We want to add a hand-cranked drum grater to the kitchen range, for people who grate hard cheese, nuts, chocolate and dry bread at the table or on the worktop. Box graters skin their knuckles and electric ones are a nuisance to wash. Plan on 100,000 a year. We need it out of the factory at about 6 euros, so please watch the number of pieces and any handwork.

It should take a chunk of cheese 50 mm square and 40 mm high, and drop the shreds into the customer's own bowl, up to 80 mm tall. Fingers should stay off the teeth while grating. People lean on the food with up to 40 N, and turning the handle shouldn't take more than 25 N even with old Parmesan. It has to stand anywhere on a smooth worktop, not just at an edge, and stay put: I want to pull up on it with 120 N without it coming loose. Fixing and freeing it is a one-hand job, 30 N at most, and it mustn't mark the surface.

It gets washed by hand in hot water after every use, so it must come apart without tools, with wet hands, and have no closed pockets where food or water sits. Everything that touches food has to meet the EU food contact rules. It is put away in one piece on a shelf with 280 mm clear height, with the handle left wherever it stopped. Keep it under 700 g, since we ship a lot of single parcels.

**Design reasoning**

**What the cheese and the hand do to it**

1. **Loads.** The hand presses with 40 N. I assume that hard cheese drags on the teeth with up to 58 N. At a tooth radius of 38 mm that is 2.2 N·m, the design torque. The drag must be measured on real cheese, nuts, chocolate and dry bread.

2. **Tipping.** The worst case is the grip at the top of its circle, 236 mm above the counter, pushed sideways with 30 N: 30 × 0.236 = 7.1 N·m. The foot's edge is 55 mm from the middle, so 7.1 / 0.055 = 129 N must hold it down.

**Staying put on a bare worktop**

3. **Suction.** Weight alone would take 13 kg, against a limit of 700 g. A clamp needs an edge. A suction foot works anywhere smooth. Its dish is 96 mm across, 72 cm², and holds 181 N at 25 kPa. The foot and pad reach 4 mm further back than forward, which keeps a sealing border of 9.5 mm behind the dish.

4. **Raising the pad.** A steel plate in the rubber is lifted by a cranked shaft with 3.5 mm of throw. A side lever turns it 105 degrees, 15 past top centre, so the pad's pull keeps it locked. The final lift is 3.5 × sin 105° = 3.4 mm. The dish's air grows from 25 to 43 cm³, which gives about 40 kPa at most, or 206 N on the plate. I estimate that the stretched rubber adds 60 N. The plate is rated at 290 N, for both together.

5. **Washing the foot.** The plate's tab is an open hook, so the pad slides off the shaft and the foot can dry. A cross tie in the foot blocks the hook if the pad is turned round.

**Height: bowl, knuckles and shelf**

6. **Drum axis at 144 mm, crank radius 92 mm.** The ring's lowest point is about 93 mm above the counter, which clears the bowl. The grip passes 40 mm above the counter, which leaves room for knuckles. A 110 mm crank would bring the grip force down to 25 N, but with the same knuckle room the axis rises to 162 mm and the upright grip reaches 284 mm. The shelf allows 280.

**A drum that empties itself and never touches**

7. **Level, open-ended cone.** The drum widens by 2 degrees a side toward its mouth and has no inner lip, so shreds move forward as it turns. They leave over a spout whose tip is about 27 mm ahead of the pad.

8. **A bearing at each end.** A drum carried only by its back journal would be simpler. But 0.3 mm of play over a 17 mm bearing lets the front teeth move about 1.5 mm up or down, and the gap at the chute is 1 mm. So the drum's rim, 83.2 mm across, runs in a sleeve of the front ring with 0.2 mm of radial play.

9. **Teeth.** The shell is 0.38 mm stainless 304 with 168 teeth in 16 rows. Each tooth is a hole with its back edge raised about 0.7 mm. Rows are shifted by 1.5 mm and teeth are 3.1 mm long, so their tracks overlap and leave no uncut strip.

10. **Drive.** An acetal hub carries the shell on four keys. With bearing friction the crank gives up to 2.8 N·m, which at 35 mm is about 20 N a key. Two flats on its stub take the crank's torque, and a sprung latch only stops the crank from pulling off.

**Feeding and cleaning**

11. **Chute and pusher.** The chute is about 56 mm clear at its narrowest. The pusher's foot is hollowed to the drum, and its cap lands on the chute's rim with 1 mm left above the teeth. A rib lets it right down only the right way round.

12. **Front ring.** It twists 30 degrees onto three lugs and clicks over a pip. A 24 mm wide slot under the sleeve drains juice and fine crumbs from the barrel onto the spout.

13. **One body.** Chute, barrel, pedestal and foot are one ABS moulding. Separate pieces would add joints to assemble and to clean, against the cost aim.

**How each piece is made at 100,000 a year**

- Body: injection moulded ABS, split on the middle plane, with cores for chute, barrel and foot. Walls are mostly 2 to 3 mm, and only 1 mm ties meet the foot's visible walls. The warning on the chute's sides is raised lettering, 0.3 mm high, cut into the mould; the model leaves it out.
- Shell: pierced, toothed and wrapped in a progressive die, seam-welded, passivated, then curled and crimped on the hub. This needs plain bands at both ends.
- Hub, latch bolt and slider: moulded acetal. The hub needs slides for its latch notches.
- Ring, grip and grip cap: moulded PP, with undercuts shaped as ramps.
- Crank arm and suction lever: moulded PA6-GF30, cored out.
- Pusher and lid: moulded ABS, welded together.
- Lift plate: stamped 304, passivated. The shaft would rub a plating off its hook.
- Pad: NBR, which resists fats, compression moulded round the plate.
- Shaft: 5 mm C45 wire, bent, flattened and nickel plated. It costs less than a turned crank. The hook rubs its nickel too: wear and rust must be tested, and stainless wire used if it rusts.
- Latch spring: coiled stainless wire.
- Bought: 5 mm push-on shaft clip, ISO 2338 3 × 12 pin, ISO 7093 M3 washer, 2.9 × 9.5 tapping screw.

**Order of assembly**

1. Pin the lever on the shaft. Grease the shaft, push it through the foot's wall and hangers, and press on the clip while the foot is open.
2. Hook on the pad from behind until its ridge drops into the foot. Test the hold on glass.
3. Crimp the shell on the hub and check run-out.
4. Lay the bolt in the arm, squeeze in the spring and weld on the slider. Fit grip, washer, screw and cap.
5. Join drum and crank through the barrel's back wall, then twist on the ring.
6. Weld the pusher's lid and drop the pusher in. Turn the crank: the teeth must touch nothing.

**Check against the brief**

- Chunk 50 × 50 × 40 mm: met. The chute is 56 mm clear and about 49 mm deep above the teeth.
- Bowl 80 mm: met, about 93 mm.
- Fingers: met with the pusher in use. Without it, fingers can reach down the chute to the teeth: **open**. A warning on both sides of the chute says never to crank without the pusher, but doesn't stop them. A guard that blocks the crank while the pusher is out must be designed, unless the buyer, still to be asked, finds the warning enough.
- Press of 40 N: to be tested. I estimate that the ring's foot moves forward up to 0.9 mm at full load, with the drain's lap still closed.
- Handle 25 N: **missed**. 2.2 N·m / 0.092 m = 24 N, and the dry bearings add about 6 N, so about 30 N. The large front journal causes most of that friction; it is the price of keeping the teeth off the chute. A 35 mm tooth radius, a 106 mm crank and the axis at 158 mm must bring it to 2.8 × 35/38 / 0.106 = 24 N, with the upright grip at 276 mm. That is barely under the limit, so the drag and the bearings' friction must be measured before the moulds are changed.
- Hold 120 N: met by calculation for a pull on the chute, 181 N at 25 kPa. There it tips the foot about its heel and needs 120 × 73 / 54.5 = 161 N. An 88 mm dish would hold only 152 N. That pull and sealing on real worktops are to be tested. **Missed** on the upright grip, whose middle is 155 mm behind the toe: 120 N there needs 120 × 155 / 56.5 = 329 N, and the foot lets go at about 66 N. Dish and foot must grow, unless the buyer, when asked, rules out a pull on the grip.
- Lever 30 N: about 20 N estimated, greased; to be tested with one hand, also after repeated washing.
- No marks: only rubber touches the counter; staining is to be tested.
- Apart without tools: met for ring, drum, crank, pusher and pad; with wet hands it is to be tested.
- No closed pockets: **missed** on the crank. Water can seep past the spigot into the capped grip, and dries slowly there. The grip must snap off for washing; the snap has to be worked out and its hold tested. Water also gets under the latch slider, where two slots let it rinse and dry. The drum meets it: its curled rim is open behind, though the narrow groove needs a brush. The pusher's welded hollow is to be tested for leaks.
- Food contact: to be tested on the chosen grades.
- Shelf 280 mm: met, 245 mm at the pusher and 248 mm at the upright grip.
- Mass 700 g: about 540 g estimated, to be weighed.
- Cost 6 euros: not costed. The one-piece body, wire shaft, stamped drum and snap joints serve it, but all 20 pieces and the handwork must be priced before release.

Other weak spots: away from the chute the teeth stand 4 to 6 mm off the barrel, so coarse crumbs stay there until washing. The root of the lift plate's hook may yield locally on first use at the rated load: the 6.2 mm of steel behind its slot must be widened, or its fatigue life worked out.

**Stiff crank, wet grip**

The model that follows has neither cure yet. Both hold up its release, as they change the moulds. So do the pull on the grip and the open chute.

design.py (build123d, millimetres) builds the pieces and their assembly, and ends with product, the parts list, where each made piece names the folder of its shop programs. Its other words: bodies: what moves as one, the first standing still; joins: how the copies of a body hold; joints: a tree, each at 0 in the pose drawn; after: joints that move first; holds_by: the pair that keeps a setting, or hand, or load; stops: copies that meet at the end of a range; loops: pins that close a linkage; springs: their two ends; order: each copy with the way it comes from, and how far; show: about six seconds of the product at work; comes_out: pulls right out; along: threaded on before the wire is fixed; bends: pressed aside as the other moves; in_place: wound, tied or threaded where it sits; carries: the load of its use; yearly: how many are made in a year; spec: the ratings, loads, sizes and flows of such a product; turn: leaves its place by turning; aside: pushed off its place meanwhile.

FILE: design.py
"""Hand-cranked rotary drum grater on a suction foot."""
from functools import cache
from math import cos, radians, sin, tan

from build123d import *

HEIGHT, AXIS_Z = 245, 144
WALL, DRAFT, PLAY = 2.5, 0.6, 0.2

# Suction pad and lift plate
PAD_X, PAD_L, PAD_W, PAD_R, PAD_T = -2, 117, 118, 16, 4
RIDGE_L, RIDGE_W, RIDGE_R, RIDGE_T, RIDGE_H, DIAPHRAGM_T = 104, 104.6, 7.5, 3, 2.5, 2.5
DISH_R, DISH_H = 48, 5  # the air in the dish limits the suction to 40 kPa, which pulls the plate with 206 N
PLATE_D, PLATE_T, PLATE_COVER = 58, 1.9, 1.4
KEY_HOLE_D, KEY_HOLE_R, KEY_HOLES = 5, 21, 5  # the rubber keys through these holes
TAB_X, TAB_W, TAB_TOP, TAB_BEND_R, TAB_GAP, WINDOW_END = -2, 16, 29.5, 2, 2.5, 23
HOOK_END, HOOK_W = -3.8, 5.2  # the tab is a hook, open to the front, so that the pad comes off for washing

# Foot and pedestal; STAND is the side view (x, z) from the heel over the toe and the top
STAND = [(-57.5, 0), (53.5, 0), (50, 22), (8, 35), (10.2, 130), (-22, 130), (-34, 37), (-52.5, 24.5)]
# The pedestal's front leans less, and its inner face slightly backward, so that the core can leave downward
CORED_STAND = [*STAND[:3], (8.7, 35), (7.7, 130), *STAND[5:]]
FOOT_W, FOOT_R, SIDE_LEAN, EDGE_R, KNEE_R = 110, 10, 9.5, 4, 14
HANGER_X, HANGER_Y, HANGER_Z, HANGER_L, HANGER_T = -1.5, 16, 13.6, 13, 3  # two hangers carry the shaft beside its crank
TIE_T, RIB_DRAFT = 1, 0.5  # only these thin ties meet a wall that is seen
PAD_KEY_X = 10  # a cross tie keys the pad: turned round, its hook strikes the tie and cannot reach the crank

# Suction lever and cranked shaft
SHAFT_X, SHAFT_Z, SWING = -3, 22, 105
LEVER_L, LEVER_W, LEVER_HUB_D, LEVER_TIP, LEVER_WALL = 42.5, 10, 17, 5.5, 1.8
SHAFT_D, SHAFT_END, THROW, PIN_L, JOG_ANGLE, JOG_R = 5, -23, 3.5, 7, 30, 7.5
FLAT_T, FLAT_W, FLAT_Y, FLAT_L = 0.4 * SHAFT_D, 1.96 * SHAFT_D, 48, 17
CROSS_D, CROSS_L, CROSS_Y = 3, 12, 52.5
BOSS_D, BOSS_Y, PIVOT_D, STOP_W, STOP_H, STOPS = 23, 57.5, 14, 5, 3, 2
CLIP_D, CLIP_T, CLIP_H = 11.5, 0.3, 1.3  # push-on fastener for a 5 mm shaft

# Barrel and chute
BACK_X, BACK_R, BACK_DOME, NECK_X, NECK_R = -30, 42.5, 1.2, 53, 48.5
CHUTE_X, CHUTE_L, CHUTE_W, CHUTE_R, CHUTE_TOP, BLEND_R = 15.5, 66, 62, 4, 231.5, 1.5
CHUTE_WALL, CHUTE_DRAFT = 2, 1
GUIDE_RIB_H, GUIDE_RIB_TOP = 2.5, 50  # a rib in the chute lets the pusher down only the right way round
COMB_SLOTS, COMB_PITCH = 6, 9.5  # the saddle is cored out behind the chute
MOUTH_X, MOUTH_R, MOUTH_BORE_R, BEARING_D, BEARING_X, BEARING_PLAY = 63, 47.9, 45.4, 22, -45, 0.15
LUGS, LUG_X, LUG_T, LUG_ARC, LUG_R = (-90, 0, 90), 55.5, 3.5, 24, 49.1  # bayonet

# Drum; DRUM_R is its inner radius at RIM_X
DRUM_R, SHEET_T = 38, 0.38
TAPER, TEETH_GAP = 2, 1  # the drum widens toward its mouth, so that it empties itself
ROWS, STAGGER, TOOTH_PITCH, FIRST_TOOTH, LAST_TOOTH = 16, 4, 6, -13.5, 48
TOOTH_L, TOOTH_W, TOOTH_H, HOLE_D, HOLE_L = 3.1, 2.6, 1, 2.4, 2.1
EDGE_T = 0.1  # the hoods' tips are coined flat, to an edge of 21 degrees
RIM_X, RIM_STEP_X, RIM_STEP_R, RIM_FRONT, RIM_R, RIM_BEND = 51, 53, 39.2, 58.5, 41.6, 1.15
RIM_BACK, RIM_EASE = 51, 0.25  # the curl is the front journal; it stays open behind for rinsing, its edge eased off the sleeve
SEAT_R, SHELL_BACK, CRIMP, KEYS, KEY_W, KEY_X, KEY_R = 35.2, -26, 1.2, 4, 6, -22, 36
HUB_FRONT, HUB_RIBS, RIB_T, THRUST_R = -18, 8, 1.4, 14
STUB_D, STUB_FLATS, STUB_BORE_L, STUB_BORE_W, STUB_END, STUB_CHAMFER = 16, 11.5, 10, 7.2, -59, 2
NOTCH_X, NOTCH_W, NOTCH_R, LEAD_IN = -55.7, 3.7, 6.4, 1.2

# Front ring; SPOUT_EDGE is the side view of the lip (height above the axis, x)
RING_R, RING_FRONT, RING_BORE_R, FUNNEL_R, LIP_R, LIP_T = 51, 66, 45.5, 42.5, 40.6, 1.4
SPOUT_R, SPOUT_EDGE = 48.3, [(4, 66), (-6, 68.5), (-22, 76), (-50, 84.5)]
SKIRT_R, TWIST, END_FLOAT = 49.2, 30, 0.4
DETENT_H, DETENT_D, DETENT_AT, PIP_H = 1, 8, 182.5, 0.7  # the detent runs free, and clicks over a pip under the barrel at the end of the twist
LEDGE_H, LEDGE_ARC = 1, 22  # both flanks of a ledge are ramps, so that it strips off the mould's core
SLEEVE_X, SLEEVE_T, FLARE = 50, 2, 1.3
DRAIN_W, DRAIN_LIP_X = 24, 61.8  # a slot under sleeve and funnel lets juice and fine crumbs out of the barrel onto the spout
TONGUE_X, TONGUE_R, REBATE_ARC = 57, 46.5, 70  # the drain's floor is a tongue, which laps the joint in a rebate of the barrel
RELIEF_H, RELIEF_ARC = 0.8, TWIST + 10  # a relief in the ring's seat clears the body's gate vestige through the whole twist

# Crank and grip
CRANK_R, CRANK_ANGLE = 92, 12.5
ARM_BACK, ARM_FRONT, ARM_SLOPE, ARM_HUB_R, ARM_TIP_R, ARM_WALL = -61.5, -46.5, 3.7, 13.5, 9, 3.2
ARM_FLOOR, SOCKET_X, POCKET_L, POCKET_W, POCKET_Y = 4, 11, 13, 2.2, 9.9
GRIP_FRONT, GRIP_SEAM, GRIP_END, GRIP_D, GRIP_SEAM_D, GRIP_END_D = -68.5, -124.5, -135, 21, 23.5, 20
SPIGOT_D, SPIGOT_END, POST_D, POST_END, PILOT_D = 16, -104, 6.2, -109, 2.3
PLUG_D, PLUG_L, BEAD = 19, 4, 0.4

# Crank latch
THUMB_FROM, THUMB_TO, THUMB_W, THUMB_H = -8, 9, 12, 9.5
BOLT_W, BOLT_T, NOSE_W, LATCH_TRAVEL = 12, 3, 7.6, 2.5
PEG_AT, PEG_D, PEG_L, GUIDE_L, GUIDE_W, SLIDER_T = 16.5, 4, 6, 7, 8.4, 2
SPRING_AT, SPRING_D, SPRING_WIRE, SPRING_L, SPRING_FREE = 22, 5.5, 0.5, 9, 12.5
RINSE_L, RINSE_W = 6, 2.4  # slots in the slider, narrower than the spring

# Pusher
CAP_OVER, LID_T = 1, 1.8
PUSHER_WALL, PUSHER_PLAY, LID_MIDDLE_T = 2, 0.5, 2.4

SLOPE = tan(radians(DRAFT))
CLEAR = TOOTH_H + EDGE_T + TEETH_GAP
LEDGE_R = SKIRT_R + 0.1 - LEDGE_H
PLATE_Z = DISH_H + PLATE_COVER
LIP_X = RIM_FRONT + END_FLOAT
BOLT_X = NOTCH_X + 2 * PLAY
SPRING_SEAT = SPRING_AT + SPRING_L
SLIDER_X = ARM_BACK - PLAY / 2
LEVER_Y = BOSS_Y + PLAY
CAP_H = HEIGHT - CHUTE_TOP - LID_T

# Places. Round pieces have z along their axis; on the drum's axis x points up.
DRUM = Plane((0, 0, AXIS_Z), x_dir=(0, 0, 1), z_dir=(1, 0, 0)).location
CRANK = DRUM * Rot(0, 0, CRANK_ANGLE)
GRIP = CRANK * Pos(CRANK_R, 0, 0)
SPRING = CRANK * Pos(SPRING_AT, 0, (ARM_BACK + BOLT_X) / 2) * Rot(0, 90, 0)
SHAFT = Plane((SHAFT_X, 0, SHAFT_Z), x_dir=(1, 0, 0), z_dir=(0, 1, 0)).location
CROSS = Pos(CROSS_L / 2, 0, CROSS_Y) * Rot(0, -90, 0)
CHUTE = Pos(CHUTE_X, 0, CHUTE_TOP)
PLATE = Pos(SHAFT_X, 0, 0)
UP, ALONG = (Align.CENTER, Align.CENTER, Align.MIN), (Align.MIN, Align.CENTER)


def turned(*outline, arc=360):
    """A solid of revolution about z, from points (radius, z) or (radius, z, corner radius)."""
    with BuildPart() as part:
        with BuildSketch(Plane.XZ.rotated((0, 0, -arc / 2 if arc < 360 else 0))) as section:
            Polygon(*[p[:2] for p in outline], align=None)
            for r, z, corner in (p for p in outline if len(p) > 2):
                fillet(section.vertices().sort_by_distance((r, z, 0))[0], corner)
        revolve(axis=Axis.Z, revolution_arc=arc)
    return part.part


def pin(d, z0, z1, angle=DRAFT):
    """A round pin of diameter d at z0, drafted toward z1."""
    return turned((0, z0), (d / 2, z0), (d / 2 - abs(z1 - z0) * tan(radians(angle)), z1), (0, z1))


def block(length, width, corner, z0, z1, angle=DRAFT):
    """A round-cornered block of that size at z0, drafted toward z1."""
    with BuildPart() as part:
        with BuildSketch(Plane.XY.offset(z0)):
            RectangleRounded(length, width, corner) if corner else Rectangle(length, width)
        extrude(amount=z1 - z0)
        if angle:
            draft(part.faces().filter_by(Axis.Z, reverse=True), Plane((0, 0, z0), z_dir=(0, 0, z1 - z0)), angle)
    return part.part


def drum_r(x):
    """The inner radius of the drum at x."""
    return DRUM_R + (x - RIM_X) * tan(radians(TAPER))


def drum_room(over, x0, x1):
    """A cone that stands so far over the inside of the drum."""
    return turned((0, x0), (drum_r(x0) + over, x0), (drum_r(x1) + over, x1), (0, x1))


@cache
def stand(inset=0):
    """Foot and pedestal as a solid; with an inset, the room inside them."""
    with BuildPart() as part:
        with BuildSketch(Plane.XZ) as side:
            Polygon(*(CORED_STAND if inset else STAND), align=None)
            fillet([side.vertices().sort_by_distance(STAND[knee])[0] for knee in (3, 6)], KNEE_R)
            if inset:
                offset(amount=-inset, kind=Kind.INTERSECTION)
        extrude(amount=FOOT_W / 2 + 1)
        draft(part.faces().filter_by(Axis.Y, reverse=True), Plane.XZ, DRAFT)
        split(bisect_by=Plane((0, inset - FOOT_W / 2, PAD_T), z_dir=(0, 1, -tan(radians(SIDE_LEAN)))))
        fillet(part.faces().sort_by(Axis.Y)[0].edges().sort_by(Axis.Z)[1:3], FOOT_R - inset)
        flank = part.faces().filter_by(lambda face: face.normal_at().Y < -0.98)[0]
        fillet(flank.edges().sort_by(Axis.Z)[-3:-1], EDGE_R - inset)
        mirror(about=Plane.XZ)
    return part.part


@cache
def barrel():
    return DRUM * turned((0, BEARING_X), (BEARING_D / 2, BEARING_X), (BEARING_D / 2, BACK_X - BACK_DOME, 2), (BACK_R, BACK_X, 3),
                         (NECK_R, NECK_X), (MOUTH_R, NECK_X), (MOUTH_R, MOUTH_X), (0, MOUTH_X))


@cache
def body_outside():
    with BuildPart() as body:
        add(stand())
        split(bisect_by=Plane.XY.offset(PAD_T))
        add(barrel())
        # Chute: its front and back fall away from the middle, for draft
        with BuildSketch(Plane(CHUTE)) as chute:
            x, y = CHUTE_L / 2, CHUTE_W / 2
            Polygon((x, 0), (x - y * SLOPE, y), (y * SLOPE - x, y), (-x, 0), (y * SLOPE - x, -y), (x - y * SLOPE, -y), align=None)
            fillet(chute.vertices().filter_by(lambda v: abs(v.Y) > 1), CHUTE_R)
        extrude(amount=AXIS_Z + 20 - CHUTE_TOP)
        # Blends where chute and pedestal meet the barrel
        cone = body.faces().filter_by(GeomType.CONE).filter_by(lambda face: face.area > 2000)
        fillet([edge for edge in cone.edges() if edge.geom_type not in (GeomType.CIRCLE, GeomType.LINE)], BLEND_R)
        # Bayonet lugs, the pip for the ring's detent, and the boss of the suction lever
        lug = turned((MOUTH_BORE_R, LUG_X), (LEDGE_R, LUG_X), (LUG_R, LUG_X + LUG_R - LEDGE_R), (LUG_R, LUG_X + LUG_T), (MOUTH_BORE_R, LUG_X + LUG_T), arc=90)
        lug &= Box(3 * LUG_R, 2 * MOUTH_R * sin(radians(LUG_ARC / 2)), 3 * MOUTH_X, mode=Mode.PRIVATE)
        add([DRUM * Rot(0, 0, side) * lug for side in LUGS])
        add(DRUM * Pos(DETENT_D / 2 - MOUTH_R - PIP_H, 0) * pin(DETENT_D, NECK_X, LUG_X, 0))
        add(SHAFT * pin(BOSS_D, FLAT_Y - 2, BOSS_Y))
    return body.part


@cache
def foot_room():
    with BuildPart() as room:
        add(stand(WALL))
        add(barrel(), mode=Mode.SUBTRACT)
        with Locations((SHAFT_X + HANGER_X, 0)), GridLocations(0, 2 * HANGER_Y, 1, 2):
            add(block(HANGER_L, HANGER_T, 0.5, HANGER_Z, AXIS_Z, -RIB_DRAFT), mode=Mode.SUBTRACT)
        with Locations((SHAFT_X + PAD_L / 4, 0)), GridLocations(0, 2 * HANGER_Y, 1, 2):
            add(block(PAD_L / 2, TIE_T, 0, HANGER_Z, AXIS_Z, -RIB_DRAFT), mode=Mode.SUBTRACT)
        with Locations((PAD_KEY_X, 0)):
            add(block(TIE_T, 2 * HANGER_Y, 0, HANGER_Z, AXIS_Z, -RIB_DRAFT), mode=Mode.SUBTRACT)
    return room.part


def lap(back, arc=360):
    """The ring's tongue, or the barrel's rebate for it, from back to the mouth."""
    root, r = RIM_R + 1, TONGUE_R - (MOUTH_X - back) * SLOPE
    return turned((root, back), (r, back), (TONGUE_R, MOUTH_X), (root + 2, MOUTH_X), arc=arc)


@cache
def barrel_room():
    """The bore, with a saddle under the chute that brings the chute's walls down to the teeth."""
    back, front = BACK_X + 2, CHUTE_X + CHUTE_L / 2
    with BuildPart() as slots:
        with Locations((NECK_R, 0)), GridLocations(0, COMB_PITCH, 1, COMB_SLOTS):
            add(block(2 * NECK_R, COMB_PITCH - RIB_T, 0, 0, back))
        add(pin(2 * (drum_r(front) + CLEAR - 0.1), front, back), mode=Mode.INTERSECT)
    with BuildPart() as saddle:
        add(block(3 * NECK_R, CHUTE_W - 1, 1, back, front).moved(Pos(1.5 * NECK_R + 5, 0)))
        add(drum_room(CLEAR, back, front), mode=Mode.SUBTRACT)
        add(slots, mode=Mode.SUBTRACT)
    with BuildPart() as room:
        add(turned((0, back), (BACK_R - WALL - 0.5, back), (MOUTH_BORE_R - 0.15, NECK_X - 3), (MOUTH_BORE_R, MOUTH_X), (0, MOUTH_X)))
        add(saddle, mode=Mode.SUBTRACT)
        add(Rot(0, 0, 180 - TWIST / 2) * lap(TONGUE_X - PLAY, REBATE_ARC))
        add(pin(STUB_D + 2 * BEARING_PLAY + 2 * (back - ARM_FRONT) * SLOPE, back, BEARING_X))
    return DRUM * room.part


def chute_room(inset=0, top=0):
    less, bottom = 2 * (CHUTE_WALL + inset), AXIS_Z + 20 - CHUTE_TOP
    with BuildPart() as room:
        add(block(CHUTE_L - less, CHUTE_W - less, CHUTE_R - 1, top, bottom, CHUTE_DRAFT))
        with Locations((CHUTE_WALL - CHUTE_L / 2, 0)):
            add(block(2 * (1 + GUIDE_RIB_H + inset), RIB_T + 2 * inset, 0.3, AXIS_Z + GUIDE_RIB_TOP + inset - CHUTE_TOP, bottom, -CHUTE_DRAFT), mode=Mode.SUBTRACT)
    return room.part


@cache
def shaft_room():
    """Bearings of the cranked shaft, and the sectors whose ends stop the lever."""
    with BuildPart() as room:
        add(pin(PIVOT_D + 2 * PLAY, BOSS_Y, FLAT_Y - 4))
        add(pin(SHAFT_D + PLAY, FLAT_Y, -HANGER_Y - HANGER_T, 0))
        # The crank goes in upright through a slot in the hanger on the lever's side; the shaft bears on the slot's round end
        with BuildSketch(Plane.XY.offset(FLAT_Y)):
            with Locations((0, -THROW / 2)):
                SlotCenterToCenter(THROW, SHAFT_D + PLAY, rotation=90)
        extrude(amount=-FLAT_Y)
        with BuildSketch(Plane.XY.offset(BOSS_Y)):
            with PolarLocations(0, STOPS, 90), PolarLocations(0, 6, -SWING, SWING, endpoint=True):
                Rectangle(BOSS_D / 2 + 0.3, STOP_W, align=ALONG)
        extrude(amount=-STOP_H)
    return SHAFT * room.part


def make_body():
    with BuildPart() as body:
        add(body_outside())
        for room in (foot_room(), barrel_room(), CHUTE * chute_room(), shaft_room()):
            add(room, mode=Mode.SUBTRACT)
    return body.part


def plate_holes():
    return PolarLocations(KEY_HOLE_R, KEY_HOLES, 150, 240, endpoint=True)


@cache
def make_lift_plate():
    root = -PLATE_T / 2 - TAB_BEND_R
    bend_z = PLATE_Z + PLATE_T + TAB_BEND_R
    with BuildPart() as plate:
        with BuildSketch(Plane.XY.offset(PLATE_Z)):
            Circle(PLATE_D / 2)
            with Locations((TAB_X, root)):
                RectangleRounded(TAB_W + 2 * TAB_GAP, WINDOW_END - root, 0.8, align=(Align.CENTER, Align.MIN), mode=Mode.SUBTRACT)
            with plate_holes():
                Circle(KEY_HOLE_D / 2, mode=Mode.SUBTRACT)
        extrude(amount=PLATE_T)
        with BuildSketch(Plane((TAB_X, root, PLATE_Z), x_dir=(1, 0, 0), z_dir=(0, -1, 0))):
            Rectangle(TAB_W, PLATE_T, align=(Align.CENTER, Align.MIN))
        revolve(axis=Axis((0, root, bend_z), (1, 0, 0)), revolution_arc=90)
        with BuildSketch(Plane.XZ) as tab:
            with Locations((TAB_X, bend_z)):
                Rectangle(TAB_W, TAB_TOP - bend_z, align=(Align.CENTER, Align.MIN))
            fillet(tab.vertices().group_by(Axis.Y)[-1], 2)
            with Locations((HOOK_END, SHAFT_Z)):
                SlotOverall(TAB_W, HOOK_W, align=ALONG, mode=Mode.SUBTRACT)
        extrude(amount=PLATE_T / 2, both=True)
    return plate.part


def dish(lift=0):
    """The hollow under the pad; with a lift, the diaphragm over it."""
    return PLATE * turned((0, 0), (DISH_R, 0), *([(DISH_R, lift)] if lift else []), (PLATE_D / 2 + 3, DISH_H + lift), (0, DISH_H + lift))


@cache
def pad_outside():
    with BuildPart() as pad:
        with Locations((PAD_X, 0)):
            add(block(PAD_L, PAD_W, PAD_R, 0, PAD_T, 2))
        fillet(pad.edges().group_by(Axis.Z)[-1], 0.8)
        with Locations((PAD_X, 0)):
            add(block(RIDGE_L, RIDGE_W, RIDGE_R, PAD_T, PAD_T + RIDGE_H, 10))
            add(block(RIDGE_L - 2 * RIDGE_T, RIDGE_W - 2 * RIDGE_T, RIDGE_R - RIDGE_T, PAD_T + RIDGE_H, DIAPHRAGM_T, 10), mode=Mode.SUBTRACT)
        add(dish(DIAPHRAGM_T))
        add(PLATE * pin(PLATE_D + 6, DISH_H + DIAPHRAGM_T, PLATE_Z + PLATE_T + PLATE_COVER, 25))
        add(dish(), mode=Mode.SUBTRACT)
    return pad.part


def make_suction_pad():
    with BuildPart() as pad:
        add(pad_outside())
        add(PLATE * make_lift_plate(), mode=Mode.SUBTRACT)
    return pad.part


def cross_hole():
    return CROSS * pin(CROSS_D + PLAY, -CROSS_L, 4 * CROSS_L, 0)


def make_cranked_shaft():
    with BuildPart() as shaft:
        with BuildLine() as path:
            corner = PIN_L / 2 + JOG_R * tan(radians(JOG_ANGLE / 2))
            foot = corner + THROW / tan(radians(JOG_ANGLE))
            FilletPolyline((0, 0, SHAFT_END), (0, 0, -foot), (THROW, 0, -corner), (THROW, 0, corner), (0, 0, foot),
                           (0, 0, FLAT_Y - 1.2 * SHAFT_D), radius=JOG_R)
        with BuildSketch(Plane.XY.offset(SHAFT_END)):
            Circle(SHAFT_D / 2)
        sweep(path=path.line)
        # Hammered flat, which takes the lever's torque, with the hole for the cross pin
        with BuildSketch(Plane.XY.offset(FLAT_Y - 1.2 * SHAFT_D)):
            Circle(SHAFT_D / 2)
        with BuildSketch(Plane.XY.offset(FLAT_Y)) as flat:
            Rectangle(FLAT_T, FLAT_W)
        loft()
        extrude(flat.sketch, amount=FLAT_L)
        add(cross_hole(), mode=Mode.SUBTRACT)
    return shaft.part


def make_cross_pin():
    """ISO 2338 3 x 12. It locks the lever on the shaft; the bore in the foot shuts it in."""
    r = CROSS_D / 2
    return turned((0, 0), (r - 0.3, 0), (r, 0.3), (r, CROSS_L - 0.3), (r - 0.3, CROSS_L), (0, CROSS_L))


def make_shaft_clip():
    return turned((SHAFT_D / 2, -CLIP_H), (SHAFT_D / 2, CLIP_T - CLIP_H), (CLIP_D / 2 - 1.5, 0), (CLIP_D / 2, 0),
                  (CLIP_D / 2, -CLIP_T), (CLIP_D / 2 - 1.5, -CLIP_T))

def make_suction_lever():
    with BuildPart() as lever:
        with BuildSketch(Plane.XY.offset(LEVER_Y)) as paddle:
            add(tapered_bar(LEVER_HUB_D / 2, LEVER_L, LEVER_TIP / 2, square=True))
            fillet(paddle.vertices().group_by(Axis.X)[-1], 1)
        extrude(amount=LEVER_W)
        draft(lever.faces().filter_by(Axis.Z, reverse=True), Plane.XY.offset(LEVER_Y), DRAFT)
        fillet(lever.edges().group_by(Axis.Z)[-1], 0.7)
        add(pin(PIVOT_D, LEVER_Y, FLAT_Y))
        # Stop lugs
        with BuildSketch(Plane.XY.offset(LEVER_Y)):
            with PolarLocations(0, STOPS, 90):
                Rectangle(BOSS_D / 2 - 0.3, STOP_W - 0.05, align=ALONG)
        extrude(amount=-STOP_H)
        # Cored out from the inner side
        with BuildSketch(Plane.XY.offset(LEVER_Y)):
            offset(tapered_bar(LEVER_HUB_D / 2, LEVER_L, LEVER_TIP / 2, square=True), -LEVER_WALL)
            Rectangle(PIVOT_D + 0.5, LEVER_HUB_D, mode=Mode.SUBTRACT)
        extrude(amount=LEVER_W - LEVER_WALL, taper=DRAFT, mode=Mode.SUBTRACT)
        with Locations((3.9, 0), (-3.9, 0)):
            add(block(2.6, 7, 1.2, FLAT_Y, FLAT_Y + FLAT_L), mode=Mode.SUBTRACT)
        # Slot for the shaft's flat
        add(block(FLAT_T + 0.45, FLAT_W + 0.6, 0, FLAT_Y, FLAT_Y + FLAT_L + PLAY, 0.54), mode=Mode.SUBTRACT)
        add(cross_hole(), mode=Mode.SUBTRACT)
    return lever.part


def tapered_bar(hub_r, length, tip_r, square=False):
    """The outline of a lever along x: round at the hub, round or square at the tip."""
    lean = (hub_r - tip_r) / length
    rise = (1 - lean ** 2) ** 0.5
    with BuildSketch() as bar:
        Circle(hub_r)
        x, y = length + (0 if square else tip_r * lean), tip_r * rise
        Polygon((hub_r * lean, -hub_r * rise), (x, -y), (x, y), (hub_r * lean, hub_r * rise), align=None)
        if not square:
            with Locations((length, 0)):
                Circle(tip_r)
    return bar.sketch

def teeth():
    """(angle, x) of each tooth; each row is shifted a quarter pitch from the one before."""
    tracks = int((LAST_TOOTH - FIRST_TOOTH) * STAGGER / TOOTH_PITCH) + 1
    return [((row + 0.5) * 360 / ROWS, FIRST_TOOTH + track * TOOTH_PITCH / STAGGER) for row in range(ROWS) for track in range((1 - row) % STAGGER, tracks, STAGGER)]


def hood(z):
    """A tooth's hood on the level z: open toward +y, and falling to its other three sides."""
    with BuildPart() as part:
        with BuildSketch(Plane.YZ):
            Polygon((0, z - 0.2), (0, z + TOOTH_H), (-TOOTH_W * (1 + 0.2 / TOOTH_H), z - 0.2), align=None)
        extrude(amount=TOOTH_L, both=True)
        for side in (1, -1):
            split(bisect_by=Plane((side * TOOTH_L / 2, 0, z), z_dir=(-side, 0, -1)))
    return part.part


def toothed(wall, land_r):
    """The drum's wall with its key notches and teeth; land_r(x) is the inner radius under the hoods."""
    with BuildPart() as tooth:
        add(hood(SHEET_T))
        split(bisect_by=Plane.XY.offset(TOOTH_H + EDGE_T), keep=Keep.BOTTOM)
    # Hole and hood are one opening: the hole's back edge is the cutting edge
    with BuildPart() as opening:
        with BuildSketch():
            SlotOverall(2 * HOLE_L, HOLE_D, rotation=90)
            split(bisect_by=Plane.XZ, keep=Keep.BOTTOM)
        extrude(amount=1, both=True)
        add(hood(0))
    places = [Rot(0, 0, angle) * Pos(land_r(x), TOOTH_W / 2, x) * Rot(0, 90 + TAPER, 0) for angle, x in teeth()]
    with BuildPart() as shell:
        add(wall)
        with Locations((0, 0, KEY_X)), PolarLocations(SEAT_R, KEYS, 180 / KEYS):
            Box(6, KEY_W, 8, align=(Align.CENTER, Align.CENTER, Align.MAX), mode=Mode.SUBTRACT)
        with Locations(places):
            add(tooth, clean=False)
            add(opening, clean=False, mode=Mode.SUBTRACT)
    return shell.part


def drum_wall():
    """From the crimp on the hub along the cone, over the rim's step and round its curl."""
    neck = HUB_FRONT + 1.5
    line = [(SEAT_R - CRIMP, SHELL_BACK), (SEAT_R, SHELL_BACK + CRIMP), (SEAT_R, HUB_FRONT), (drum_r(neck), neck), (DRUM_R, RIM_X), (RIM_STEP_R, RIM_STEP_X),
            (RIM_STEP_R, RIM_FRONT), (RIM_R, RIM_FRONT), (RIM_R, RIM_BACK + 1), (RIM_R - RIM_EASE, RIM_BACK)]
    with BuildPart() as wall:
        with BuildSketch(Plane.XZ):
            with BuildLine():
                FilletPolyline(*line, radius=RIM_BEND)
                offset(amount=SHEET_T, side=Side.RIGHT)
            make_face()
        revolve(axis=Axis.Z)
    return wall.part


def make_drum_shell():
    return toothed(drum_wall(), lambda x: drum_r(x) - 0.05)


def stub(play=0):
    """Journal and two-flat drive stub; with play, the socket for it."""
    start, end = HUB_FRONT - WALL, STUB_END
    with BuildPart() as part:
        add(pin(STUB_D + 2 * play + 2 * (start - ARM_FRONT) * SLOPE, start, end))
        with BuildSketch(Plane.YZ):
            flat = STUB_FLATS / 2 + play
            Polygon((flat, ARM_FRONT + PLAY), (flat - (ARM_FRONT - end) * SLOPE, end), (STUB_D, end), (STUB_D, ARM_FRONT + PLAY), align=None)
            mirror(about=Plane.YZ)
        extrude(amount=STUB_D, both=True, mode=Mode.SUBTRACT)
    return part.part


def notches():
    with BuildPart() as part:
        with Locations((0, 0, NOTCH_X)), PolarLocations(NOTCH_R, 2):
            Box(2 * SEAT_R, STUB_D, NOTCH_W, align=(Align.MIN, Align.CENTER, Align.MIN))
    return part.part


def make_drum_hub():
    disc, thrust = HUB_FRONT - WALL, BACK_X + 2 + PLAY
    with BuildPart() as hub:
        add(stub())
        for side in (1, -1):
            split(bisect_by=Plane((0, side * (STUB_FLATS / 2 - LEAD_IN), STUB_END), z_dir=(0, -side, 1)))
        tip = STUB_D / 2 - STUB_CHAMFER
        add(turned((tip, STUB_END), (tip + 4, STUB_END), (tip + 4, STUB_END + 4)), mode=Mode.SUBTRACT)
        add(notches(), mode=Mode.SUBTRACT)
        # Disc, thrust ring and the seat for the shell
        add(turned((0, HUB_FRONT), (SEAT_R - 0.07, HUB_FRONT, 0.5), (SEAT_R, SHELL_BACK + CRIMP), (SEAT_R - CRIMP, SHELL_BACK),
                   (SEAT_R - 2.1, SHELL_BACK), (SEAT_R - 2.3, disc, 0.6), (THRUST_R + 0.2, disc, 0.6), (THRUST_R, thrust),
                   (THRUST_R - 1.5, thrust), (THRUST_R - 1.7, disc, 0.6), (0, disc)))
        with PolarLocations((THRUST_R + SEAT_R) / 2 - 1, HUB_RIBS):
            add(block(SEAT_R - THRUST_R, RIB_T, 0.3, disc, SHELL_BACK + CRIMP))
        fillet(hub.edges().filter_by(GeomType.CIRCLE).filter_by_position(Axis.Z, disc - 0.01, disc + 0.01).sort_by(SortBy.LENGTH)
               .filter_by(lambda edge: edge.is_closed)[0], 1)
        # Keys, which drive the shell by its notches
        with Locations((0, 0, SHELL_BACK)), PolarLocations(KEY_R, KEYS, 180 / KEYS):
            Box(2.6, KEY_W - 0.1, KEY_X - SHELL_BACK, align=(Align.MAX, Align.CENTER, Align.MIN))
        add(block(STUB_BORE_L, STUB_BORE_W, STUB_BORE_W / 2 - 0.1, STUB_END, disc), mode=Mode.SUBTRACT)
    return hub.part


def drain():
    """The slot at the ring's lowest line; its floor begins below the barrel's and falls to the spout."""
    roof = RIM_R + PLAY + SLEEVE_T
    slot = turned((roof, TONGUE_X), (MOUTH_BORE_R, TONGUE_X), (RING_BORE_R, RING_FRONT), (FUNNEL_R, RING_FRONT), (FUNNEL_R, DRAIN_LIP_X), (roof - 0.05, DRAIN_LIP_X))
    return slot & Pos(-RING_R, 0) * block(RING_R, DRAIN_W, 0, RING_FRONT, TONGUE_X, 2)


def tongue():
    with BuildPart() as part:
        add(lap(TONGUE_X))
        chamfer(part.edges().group_by(Axis.Z)[0].sort_by(SortBy.LENGTH)[-1], 0.3)
        with Locations((-RING_R, 0)):
            add(block(RING_R, DRAIN_W + 2 * SLEEVE_T, 0, MOUTH_X, TONGUE_X), mode=Mode.INTERSECT)
    return part.part


def make_front_ring():
    tip = SPOUT_EDGE[-1][1] + 1
    with BuildPart() as ring:
        # Spout
        add(turned((RING_BORE_R, RING_FRONT), (SPOUT_R, RING_FRONT), (SPOUT_R - 0.25, tip), (SPOUT_R - 2, tip)))
        with BuildSketch(Plane.XZ):
            with BuildLine():
                Spline(*SPOUT_EDGE)
                Polyline(SPOUT_EDGE[-1], (-RING_R, tip + 1), (RING_R, tip + 1), (RING_R, RING_FRONT), SPOUT_EDGE[0])
            make_face()
        extrude(amount=RING_R, both=True, mode=Mode.SUBTRACT)
        # Skirt, face, funnel, lip and the sleeve in which the drum's rim runs; its flared mouth picks the rim up
        bore = RIM_R + PLAY
        add(turned((SKIRT_R + 0.1, NECK_X), (RING_R + 0.2, NECK_X), (RING_R, RING_FRONT, 0.8), (RING_BORE_R, RING_FRONT),
                   (FUNNEL_R, LIP_X + LIP_T, 1), (LIP_R, LIP_X + LIP_T), (LIP_R, LIP_X), (bore, LIP_X), (bore + 0.07, SLEEVE_X + 1.8),
                   (bore + FLARE, SLEEVE_X), (bore + SLEEVE_T, SLEEVE_X), (bore + SLEEVE_T + 0.1, LIP_X), (MOUTH_BORE_R - PLAY, MOUTH_X - 0.5),
                   (MOUTH_BORE_R - PLAY, MOUTH_X), (SKIRT_R, MOUTH_X, 0.5)))
        # The tongue meets the barrel's end unless the spout is down
        add(tongue())
        add(drain(), mode=Mode.SUBTRACT)
        # Relief over the body's gate
        relief = turned((MOUTH_BORE_R - PLAY, MOUTH_X), (MOUTH_R + 0.7, MOUTH_X), (MOUTH_R + 0.3, MOUTH_X + RELIEF_H),
                        (MOUTH_BORE_R + PLAY, MOUTH_X + RELIEF_H), arc=RELIEF_ARC)
        add(Rot(0, 0, TWIST / 2) * relief, mode=Mode.SUBTRACT)
        # Bayonet: a ledge behind each lug and a stop beside it
        wall, back = SKIRT_R + 0.5, LUG_X - PLAY / 2
        ledge = turned((wall, NECK_X + PLAY), (LEDGE_R, NECK_X + 1.2), (LEDGE_R, back), (wall, back + wall - LEDGE_R), arc=LEDGE_ARC)
        stop = turned((wall, NECK_X + 1), (MOUTH_R + PLAY + 0.1, NECK_X + 1), (MOUTH_R + PLAY, MOUTH_X), (wall, MOUTH_X), arc=2)
        for side in LUGS:
            add(Rot(0, 0, side) * ledge)
            add(Rot(0, 0, side - LUG_ARC / 2 - 1) * stop)
        # The detent rests on the pip's far flank, and so keeps the tongue on its seat
        detent = Pos(SKIRT_R + DETENT_D / 2 - DETENT_H, 0) * pin(DETENT_D, MOUTH_X, NECK_X + 0.5) & pin(2 * wall, MOUTH_X, NECK_X, 0)
        add(Rot(0, 0, DETENT_AT) * detent)
    return ring.part


def arm_outline(inset, z0, z1):
    """The arm's outline, less an inset, at z0; drafted toward z1."""
    with BuildPart() as part:
        with BuildSketch(Plane.XY.offset(z0)):
            add(tapered_bar(ARM_HUB_R - inset, CRANK_R, ARM_TIP_R - inset))
        extrude(amount=z1 - z0)
        draft(part.faces().filter_by(Axis.Z, reverse=True), Plane((0, 0, z0), z_dir=(0, 0, z1 - z0)), DRAFT)
    return part.part


def latch_openings():
    """The window through which the bolt reaches the stub, the slot of the slider, and the pocket into which the spring is squeezed from the back."""
    with BuildPart() as part:
        with Locations((NOTCH_R + 0.5, 0, ARM_BACK)):
            Box(SOCKET_X - NOTCH_R - 0.3, NOSE_W + 2 * PLAY, BOLT_X + BOLT_T + PLAY - ARM_BACK, align=(Align.MIN, Align.CENTER, Align.MIN))
        with BuildSketch(Plane.XY.offset(ARM_BACK)):
            with Locations((PEG_AT + LATCH_TRAVEL / 2, 0)):
                RectangleRounded(GUIDE_L + LATCH_TRAVEL + 0.05, GUIDE_W + 2 * PLAY, 0.5)
            with Locations((SPRING_AT, 0)):
                Rectangle(SPRING_L, SPRING_D + 2 * PLAY, align=ALONG)
        extrude(amount=WALL)
    return part.part


def make_crank_arm():
    floor, rail = ARM_BACK + WALL, BOLT_X - PLAY / 2
    with BuildPart() as arm:
        add(arm_outline(0, ARM_FRONT, ARM_BACK))
        # The channel begins at the socket; beyond the latch its floor is thicker, against twisting
        for end, bottom in ((2 * CRANK_R, ARM_BACK + ARM_FLOOR), (SPRING_SEAT + 2, floor)):
            reach = Pos((SOCKET_X + end) / 2, 0) * block(end - SOCKET_X, CRANK_R, 0, ARM_FRONT, floor)
            add(arm_outline(ARM_WALL, ARM_FRONT, bottom) & reach, mode=Mode.SUBTRACT)
        with Locations((2, POCKET_Y), (2, -POCKET_Y)):
            add(block(POCKET_L, POCKET_W, 1, ARM_FRONT, floor), mode=Mode.SUBTRACT)
        # Hollow spigot for the grip, with a post for its screw
        shoulder, r = GRIP_FRONT + PLAY, SPIGOT_D / 2
        with Locations((CRANK_R, 0)):
            add(turned((0, ARM_BACK), (ARM_TIP_R - 0.3, ARM_BACK), (ARM_TIP_R - 0.4, shoulder), (r, shoulder), (r - 0.4, SPIGOT_END, 1),
                       (POST_D / 2, SPIGOT_END), (POST_D / 2 - 0.05, POST_END), (0, POST_END)))
            add(pin(SPIGOT_D - 2 * WALL, ARM_BACK + ARM_FLOOR, SPIGOT_END + 3), mode=Mode.SUBTRACT)
            add(pin(PILOT_D, POST_END, SPIGOT_END + 3, 0), mode=Mode.SUBTRACT)
        # Rails for the bolt, the pocket of its spring, and the socket
        with Locations((PEG_AT - 1, 0)), GridLocations(0, BOLT_W - RIB_T, 1, 2):
            add(block(GUIDE_L + 6, RIB_T, 0.3, floor, rail))
        with Locations((SPRING_SEAT - 3, 0)), GridLocations(0, SPRING_D + RIB_T + 2 * PLAY, 1, 2):
            add(block(SPRING_L, RIB_T, 0.3, floor, rail))
        with Locations((SPRING_SEAT + 1.25, 0)):
            add(block(2.5, NOSE_W, 0.3, floor, rail))
        add(stub(PLAY / 2), mode=Mode.SUBTRACT)
        # The socket's mouth is chamfered all round
        for grow in (0, LEAD_IN):
            with BuildSketch(Plane.XY.offset(ARM_FRONT - LEAD_IN + grow)):
                Circle(STUB_D / 2 + grow)
                Rectangle(2 * STUB_D, STUB_FLATS + 2 * grow, mode=Mode.INTERSECT)
        loft(mode=Mode.SUBTRACT)
        add(latch_openings(), mode=Mode.SUBTRACT)
        split(bisect_by=Plane((0, 0, ARM_FRONT), z_dir=(-tan(radians(ARM_SLOPE)), 0, -1)))
    return arm.part


def make_latch_bolt():
    with BuildPart() as bolt:
        with BuildSketch(Plane.XY.offset(BOLT_X)):
            # The tail is the floor of the spring's pocket; the shoulders ride on the rails
            for start, end, width in ((NOTCH_R + PLAY, SPRING_SEAT, NOSE_W), (SOCKET_X + 0.3, SPRING_AT, BOLT_W)):
                with Locations((start, 0)):
                    Rectangle(end - start, width, align=ALONG)
        extrude(amount=BOLT_T)
        chamfer(bolt.edges().group_by(Axis.X)[0].sort_by(Axis.Z)[-1], 0.6)
        # Peg, which locates the slider for the weld, and the lug on which the spring presses
        tip = BOLT_X - PEG_L + PLAY
        with Locations((PEG_AT, 0)):
            add(pin(PEG_D - PLAY, BOLT_X, tip, 0))
        chamfer(bolt.edges().sort_by(Axis.Z)[0], 0.5)
        with Locations((SPRING_AT - 0.9, 0)):
            add(block(1.8, SPRING_D, 0.3, BOLT_X, tip))
    return bolt.part


def thumb_ramp(inset):
    base, length = SLIDER_X, THUMB_TO - THUMB_FROM
    with BuildPart() as part:
        with Locations(((THUMB_FROM + THUMB_TO) / 2, 0)):
            add(block(length - 2 * inset, THUMB_W - 2 * inset, 0.8, base, base - THUMB_H + inset, 2))
        split(bisect_by=Plane((THUMB_FROM, 0, base - SLIDER_T + 1.1 * inset), z_dir=(THUMB_H - SLIDER_T, 0, length - 1.5)))
    return part.part


def make_latch_slider():
    base, end = SLIDER_X, SPRING_SEAT + 1  # its tail is the lid of the spring's pocket
    with BuildPart() as slider:
        add(thumb_ramp(0))
        with Locations(((THUMB_TO - 1 + end) / 2, 0)):
            add(block(end - THUMB_TO + 1, THUMB_W - 1, 0.8, base, base - SLIDER_T, 2))
        add(thumb_ramp(1.6), mode=Mode.SUBTRACT)
        with Locations((PEG_AT, 0)):
            add(block(GUIDE_L, GUIDE_W, 0.5, base, BOLT_X))
            add(pin(PEG_D, BOLT_X, base, 0), mode=Mode.SUBTRACT)
        # Slots through which the thumb ramp's hollow and the spring's pocket rinse and dry
        with Locations((0, 0), (SPRING_AT + SPRING_L / 2, 0)):
            add(block(RINSE_L, RINSE_W, 1, base, base - THUMB_H), mode=Mode.SUBTRACT)
    return slider.part


def make_latch_spring():
    return turned((SPRING_D / 2 - SPRING_WIRE, 0), (SPRING_D / 2, 0), (SPRING_D / 2, SPRING_L), (SPRING_D / 2 - SPRING_WIRE, SPRING_L))


def make_grip():
    bore, web, plug = SPIGOT_D / 2 + PLAY, SPIGOT_END - 0.5, PLUG_D / 2
    bead = GRIP_SEAM + PLUG_L / 2
    return turned((bore, GRIP_FRONT), (GRIP_D / 2, GRIP_FRONT, 0.8), (GRIP_SEAM_D / 2, GRIP_SEAM), (plug, GRIP_SEAM),
                  (plug, bead - 2 * BEAD), (plug + BEAD, bead), (plug, bead + 1.5), (plug - 0.6, web - WALL, 1),
                  (POST_D / 2 + 2, web - WALL, 0.5), (POST_D / 2 + 1.9, POST_END + PLAY), (POST_D / 2 + PLAY, POST_END + PLAY),
                  (POST_D / 2 + PLAY + 0.05, web), (bore - 0.4, web, 1))


def make_grip_cap():
    plug, bead = PLUG_D / 2, GRIP_SEAM + PLUG_L / 2
    return turned((0, GRIP_END), (GRIP_END_D / 2, GRIP_END, 1), (GRIP_SEAM_D / 2, GRIP_SEAM), (plug, GRIP_SEAM), (plug, bead - 2 * BEAD), (plug + BEAD, bead),
                  (plug - 0.2, GRIP_SEAM + PLUG_L), (plug - 1.3, GRIP_SEAM + PLUG_L), (plug - 1.7, GRIP_END + 2, 1), (0, GRIP_END + 2))


def make_grip_washer():
    """ISO 7093 M3."""
    return turned((1.6, 0), (4.5, 0), (4.5, 0.8), (1.6, 0.8))


def make_grip_screw():
    """Pan-head tapping screw 2.9 x 9.5."""
    return turned((0, -9.5), (0.3, -9.5), (1.45, -7.2), (1.45, 0), (2.75, 0), (2.75, 2.4, 1), (0, 2.4))


def pusher_cap(inset, z0, z1):
    grow = 2 * (CAP_OVER - inset - (CAP_H - z0) * tan(radians(2)))
    return block(CHUTE_L + grow, CHUTE_W + grow, CHUTE_R - inset, z0, z1, 2)


def pusher_solid(inset=0):
    """Cap and plunger, whose foot is hollowed to the drum; with an inset, the room inside."""
    axis = AXIS_Z - CHUTE_TOP
    with BuildPart() as part:
        add(pusher_cap(inset, CAP_H, inset))
        add(chute_room(PUSHER_PLAY + inset, inset))
        add(CHUTE.inverse() * DRUM * drum_room(CLEAR + inset, BACK_X, MOUTH_X), mode=Mode.SUBTRACT)
        split(bisect_by=Plane.XY.offset(axis + 28 + 2 * inset))
    return part.part


def make_pusher():
    with BuildPart() as pusher:
        add(pusher_solid())
        add(pusher_solid(PUSHER_WALL), mode=Mode.SUBTRACT)
    return pusher.part


def make_pusher_lid():
    with BuildPart() as lid:
        add(block(CHUTE_L + 2 * CAP_OVER, CHUTE_W + 2 * CAP_OVER, CHUTE_R, CAP_H, CAP_H + LID_T))
        fillet(lid.edges().group_by(Axis.Z)[-1], 0.8)
        # Tongue, which locates the lid for the weld, and a thicker middle
        add(pusher_cap(PUSHER_WALL + 0.05, CAP_H, CAP_H - 2.5))
        inner = 2 * (CAP_OVER - PUSHER_WALL - 1.3)
        add(block(CHUTE_L + inner, CHUTE_W + inner, 1, CAP_H - 2.5, CAP_H + LID_T - LID_MIDDLE_T, 2), mode=Mode.SUBTRACT)
    return lid.part

if __name__ == "__main__":
    assembly = Compound(children=[
        Location() * make_body(),  # Body-1
        Location() * make_suction_pad(),  # Suction pad-1
        PLATE * make_lift_plate(),  # Lift plate-1
        SHAFT * make_cranked_shaft(),  # Cranked shaft-1
        SHAFT * make_suction_lever(),  # Suction lever-1
        SHAFT * CROSS * make_cross_pin(),  # Cross pin-1
        SHAFT * Pos(0, 0, -HANGER_Y - HANGER_T / 2 - 2 * PLAY) * make_shaft_clip(),  # Shaft clip-1
        CRANK * make_drum_shell(),  # Drum shell-1
        CRANK * make_drum_hub(),  # Drum hub-1
        DRUM * make_front_ring(),  # Front ring-1
        CRANK * make_crank_arm(),  # Crank arm-1
        CRANK * make_latch_bolt(),  # Latch bolt-1
        CRANK * make_latch_slider(),  # Latch slider-1
        SPRING * make_latch_spring(),  # Latch spring-1
        GRIP * make_grip(),  # Grip-1
        GRIP * make_grip_cap(),  # Grip cap-1
        GRIP * Pos(0, 0, POST_END) * Rot(180, 0, 0) * make_grip_washer(),  # Grip washer-1
        GRIP * Pos(0, 0, POST_END - 0.8) * Rot(180, 0, 0) * make_grip_screw(),  # Grip screw-1
        CHUTE * make_pusher(),  # Pusher-1
        CHUTE * make_pusher_lid(),  # Pusher lid-1
    ])


def at(place, *point):
    return list((place * Pos(*point)).position)


def made(name, material, finish, **more):
    return {name: {"folder": name.lower().replace(" ", "_"), "material": material, "finish": finish, **more}}


DARK, STEEL = "#3a3f43 plastic", "stainless steel 304"
ARM_WAY = [0, -sin(radians(CRANK_ANGLE)), cos(radians(CRANK_ANGLE))]
FORWARD, BACKWARD = [1, 0, 0], [-1, 0, 0]

product = {
    "name": "Rotary drum grater",
    "yearly": 100000,
    "pieces": {
        **made("Body", "ABS", "#d2d1cc plastic"),
        **made("Suction pad", "rubber NBR", "#8e8c80 rubber"),
        **made("Lift plate", STEEL, STEEL),
        **made("Cranked shaft", "steel C45", "nickel"),
        **made("Suction lever", "PA6-GF30", DARK),
        **made("Drum shell", STEEL, STEEL, set=True),
        **made("Drum hub", "acetal (POM)", "white plastic"),
        **made("Front ring", "PP", DARK),
        **made("Crank arm", "PA6-GF30", DARK),
        **made("Latch bolt", "acetal (POM)", DARK),
        **made("Latch slider", "acetal (POM)", DARK),
        **made("Latch spring", STEEL, STEEL),
        **made("Grip", "PP", DARK),
        **made("Grip cap", "PP", DARK),
        **made("Pusher", "ABS", DARK),
        **made("Pusher lid", "ABS", DARK),
        "Shaft clip": {"bought": "push-on shaft clip 5 mm", "material": "stainless spring steel 301", "finish": STEEL, "grams": 0.2},
        "Cross pin": {"bought": "ISO2338 3x12", "material": STEEL, "finish": STEEL},
        "Grip washer": {"bought": "ISO7093 M3 large washer 3.2 x 9 x 0.8", "material": STEEL, "finish": STEEL},
        "Grip screw": {"bought": "TAPPING 2.9x9.5", "material": STEEL, "finish": STEEL},
    },

    "bodies": {
        "frame": ["Body-1", "Front ring-1"],
        "drum": ["Drum hub-1", "Drum shell-1"],
        "crank": ["Crank arm-1", "Latch spring-1", "Grip washer-1", "Grip screw-1"],
        "latch": ["Latch bolt-1", "Latch slider-1"],
        "grip": ["Grip-1", "Grip cap-1"],
        "pusher": ["Pusher-1", "Pusher lid-1"],
        "lever": ["Suction lever-1", "Cranked shaft-1", "Cross pin-1", "Shaft clip-1"],
        "plate": ["Lift plate-1", "Suction pad-1"],  # only the pad's middle rises with the plate, and its border stays on the counter
    },
    "joins": [
        ["Suction pad-1", "Lift plate-1", "overmould"],
        ["Shaft clip-1", "Cranked shaft-1", "clamp"],
        ["Drum shell-1", "Drum hub-1", "crimp"],
        ["Front ring-1", "Body-1", "snap"],  # a bayonet, kept shut by a detent
        ["Latch bolt-1", "Latch slider-1", "weld"],  # ultrasonic; the ridge that melts into the seam is left out
        ["Grip cap-1", "Grip-1", "snap"],
        ["Pusher lid-1", "Pusher-1", "weld"],  # ultrasonic; the ridge that melts into the seam is left out
    ],
    "joints": [
        {"name": "drum", "type": "hinge", "on": "frame", "moves": "drum", "at": at(DRUM, 0, 0, BACK_X), "axis": FORWARD, "holds_by": "hand"},
        {"name": "crank", "type": "slide", "on": "drum", "moves": "crank", "at": at(DRUM, 0, 0, NOTCH_X), "axis": BACKWARD,
         "range": [0, 15], "comes_out": True, "after": {"latch": LATCH_TRAVEL}, "holds_by": ["Latch bolt-1", "Drum hub-1"]},
        {"name": "latch", "type": "slide", "on": "crank", "moves": "latch", "at": at(CRANK, PEG_AT, 0, BOLT_X), "axis": ARM_WAY, "range": [0, LATCH_TRAVEL]},
        {"name": "grip", "type": "hinge", "on": "crank", "moves": "grip", "at": at(GRIP, 0, 0, GRIP_FRONT), "axis": FORWARD},
        {"name": "pusher", "type": "slide", "on": "frame", "moves": "pusher", "at": at(CHUTE, 0, 0, 0), "axis": [0, 0, 1], "range": [0, 65], "comes_out": True},
        # Locked, the crank stands past top centre, and the pad's pull holds the lever on its stops
        {"name": "lever", "type": "hinge", "on": "frame", "moves": "lever", "at": at(SHAFT, 0, 0, 0), "axis": [0, -1, 0], "range": [0, SWING]},
        {"name": "lift", "type": "slide", "on": "frame", "moves": "plate", "at": at(PLATE, 0, 0, PLATE_Z), "axis": [0, 0, 1], "range": [0, THROW]},
    ],
    "stops": [
        {"joint": "lever", "at": 0, "between": ["Suction lever-1", "Body-1"]},
        {"joint": "lever", "at": SWING, "between": ["Suction lever-1", "Body-1"]},
        {"joint": "pusher", "at": 0, "between": ["Pusher-1", "Body-1"]},
        {"joint": "latch", "at": 0, "between": ["Latch slider-1", "Crank arm-1"]},
        {"joint": "latch", "at": LATCH_TRAVEL, "between": ["Latch slider-1", "Crank arm-1"]},
    ],
    "loops": [{"between": ["plate", "lever"], "type": "slot", "at": at(SHAFT, THROW, 0, 0), "axis": [0, 1, 0], "along": FORWARD}],
    "bends": [["Suction pad-1", "Body-1"]],  # the foot holds the pad's border down while its middle rises
    "springs": [{"copy": "Latch spring-1", "from": ["latch", at(SPRING, 0, 0, 0)], "to": ["crank", at(SPRING, 0, 0, SPRING_L)]}],
    "order": [
        {"put": ["Body-1"]},
        {"group": "lever", "steps": [
            {"put": ["Cranked shaft-1"]},
            {"put": ["Suction lever-1"], "from": [0, 1, 0], "travel": 20},
            {"put": ["Cross pin-1"], "from": BACKWARD, "travel": 16}]},
        # The shaft is greased, and it and its clip go in while the foot is still open
        {"put": ["@lever"], "turn": {"at": at(SHAFT, 0, 0, 0), "axis": [0, -1, 0], "angle": 90}, "from": [0, 1, 0], "travel": 90},
        {"put": ["Shaft clip-1"], "path": [[0, -8, 0], [0, 0, -30]]},
        {"group": "pad", "steps": [{"put": ["Lift plate-1"]}, {"put": ["Suction pad-1"], "in_place": "poured"}]},
        # The pad is hooked on from behind, until its soft ridge drops into the foot
        {"put": ["@pad"], "path": [[THROW - SHAFT_D / 2 - TAB_X - TAB_W / 2 - PLAY, 0, 0], [0, 0, -35]]},
        {"group": "drum", "steps": [
            {"put": ["Drum shell-1"]},
            {"put": ["Drum hub-1"], "from": BACKWARD, "travel": 15}]},
        {"group": "crank", "steps": [
            {"put": ["Crank arm-1"]},
            {"put": ["Latch bolt-1"], "path": [[(SOCKET_X - NOTCH_R) * k for k in ARM_WAY], [20, 0, 0]]},
            {"put": ["Latch spring-1"], "from": BACKWARD, "travel": 10},
            {"put": ["Latch slider-1"], "from": BACKWARD, "travel": 10},
            {"put": ["Grip-1"], "from": BACKWARD, "travel": 45},
            {"put": ["Grip washer-1"], "from": BACKWARD, "travel": 20},
            {"put": ["Grip screw-1"], "from": BACKWARD, "travel": 30},
            {"put": ["Grip cap-1"], "from": BACKWARD, "travel": 10}]},
        # The latch is held back while the stub enters; a user clicks the crank on last, and the stub's chamfer pushes the bolt aside
        {"put": ["@crank"], "from": BACKWARD, "travel": 20},
        {"put": ["@drum"], "from": FORWARD, "travel": 130, "aside": {copy: [LATCH_TRAVEL * k for k in ARM_WAY] for copy in ("Latch bolt-1", "Latch slider-1")}},
        {"put": ["Front ring-1"], "turn": {"at": at(DRUM, 0, 0, 0), "axis": FORWARD, "angle": -TWIST}, "from": FORWARD, "travel": 20},
        {"group": "pusher", "steps": [{"put": ["Pusher-1"]}, {"put": ["Pusher lid-1"], "from": [0, 0, 1], "travel": 10}]},
        {"put": ["@pusher"], "from": [0, 0, 1], "travel": 65},
    ],
    "carries": [{"on": ["Pusher lid-1"], "newtons": 40}],
    "spec": {
        "size": [None, None, HEIGHT],
        "work": [{"drive": "lever", "by": "hand", "out": "lift", "travel": THROW, "newtons": 290}],
        # The lift plate bears the suction and the stretch of the rubber together
        "loads": [{"joint": "drum", "newton_metres": 2.2}, {"joint": "lever", "newtons": 30},
                  {"on": "Lift plate-1", "newtons": 290, "way": [0, 0, -1]}],
    },
    "show": [
        {"move": {"lever": SWING}, "seconds": 1},
        {"move": {"pusher": 45}, "seconds": 0.8},
        {"move": {"drum": 1080, "grip": -1080, "pusher": 0}, "seconds": 4, "steady": True},
    ],
}
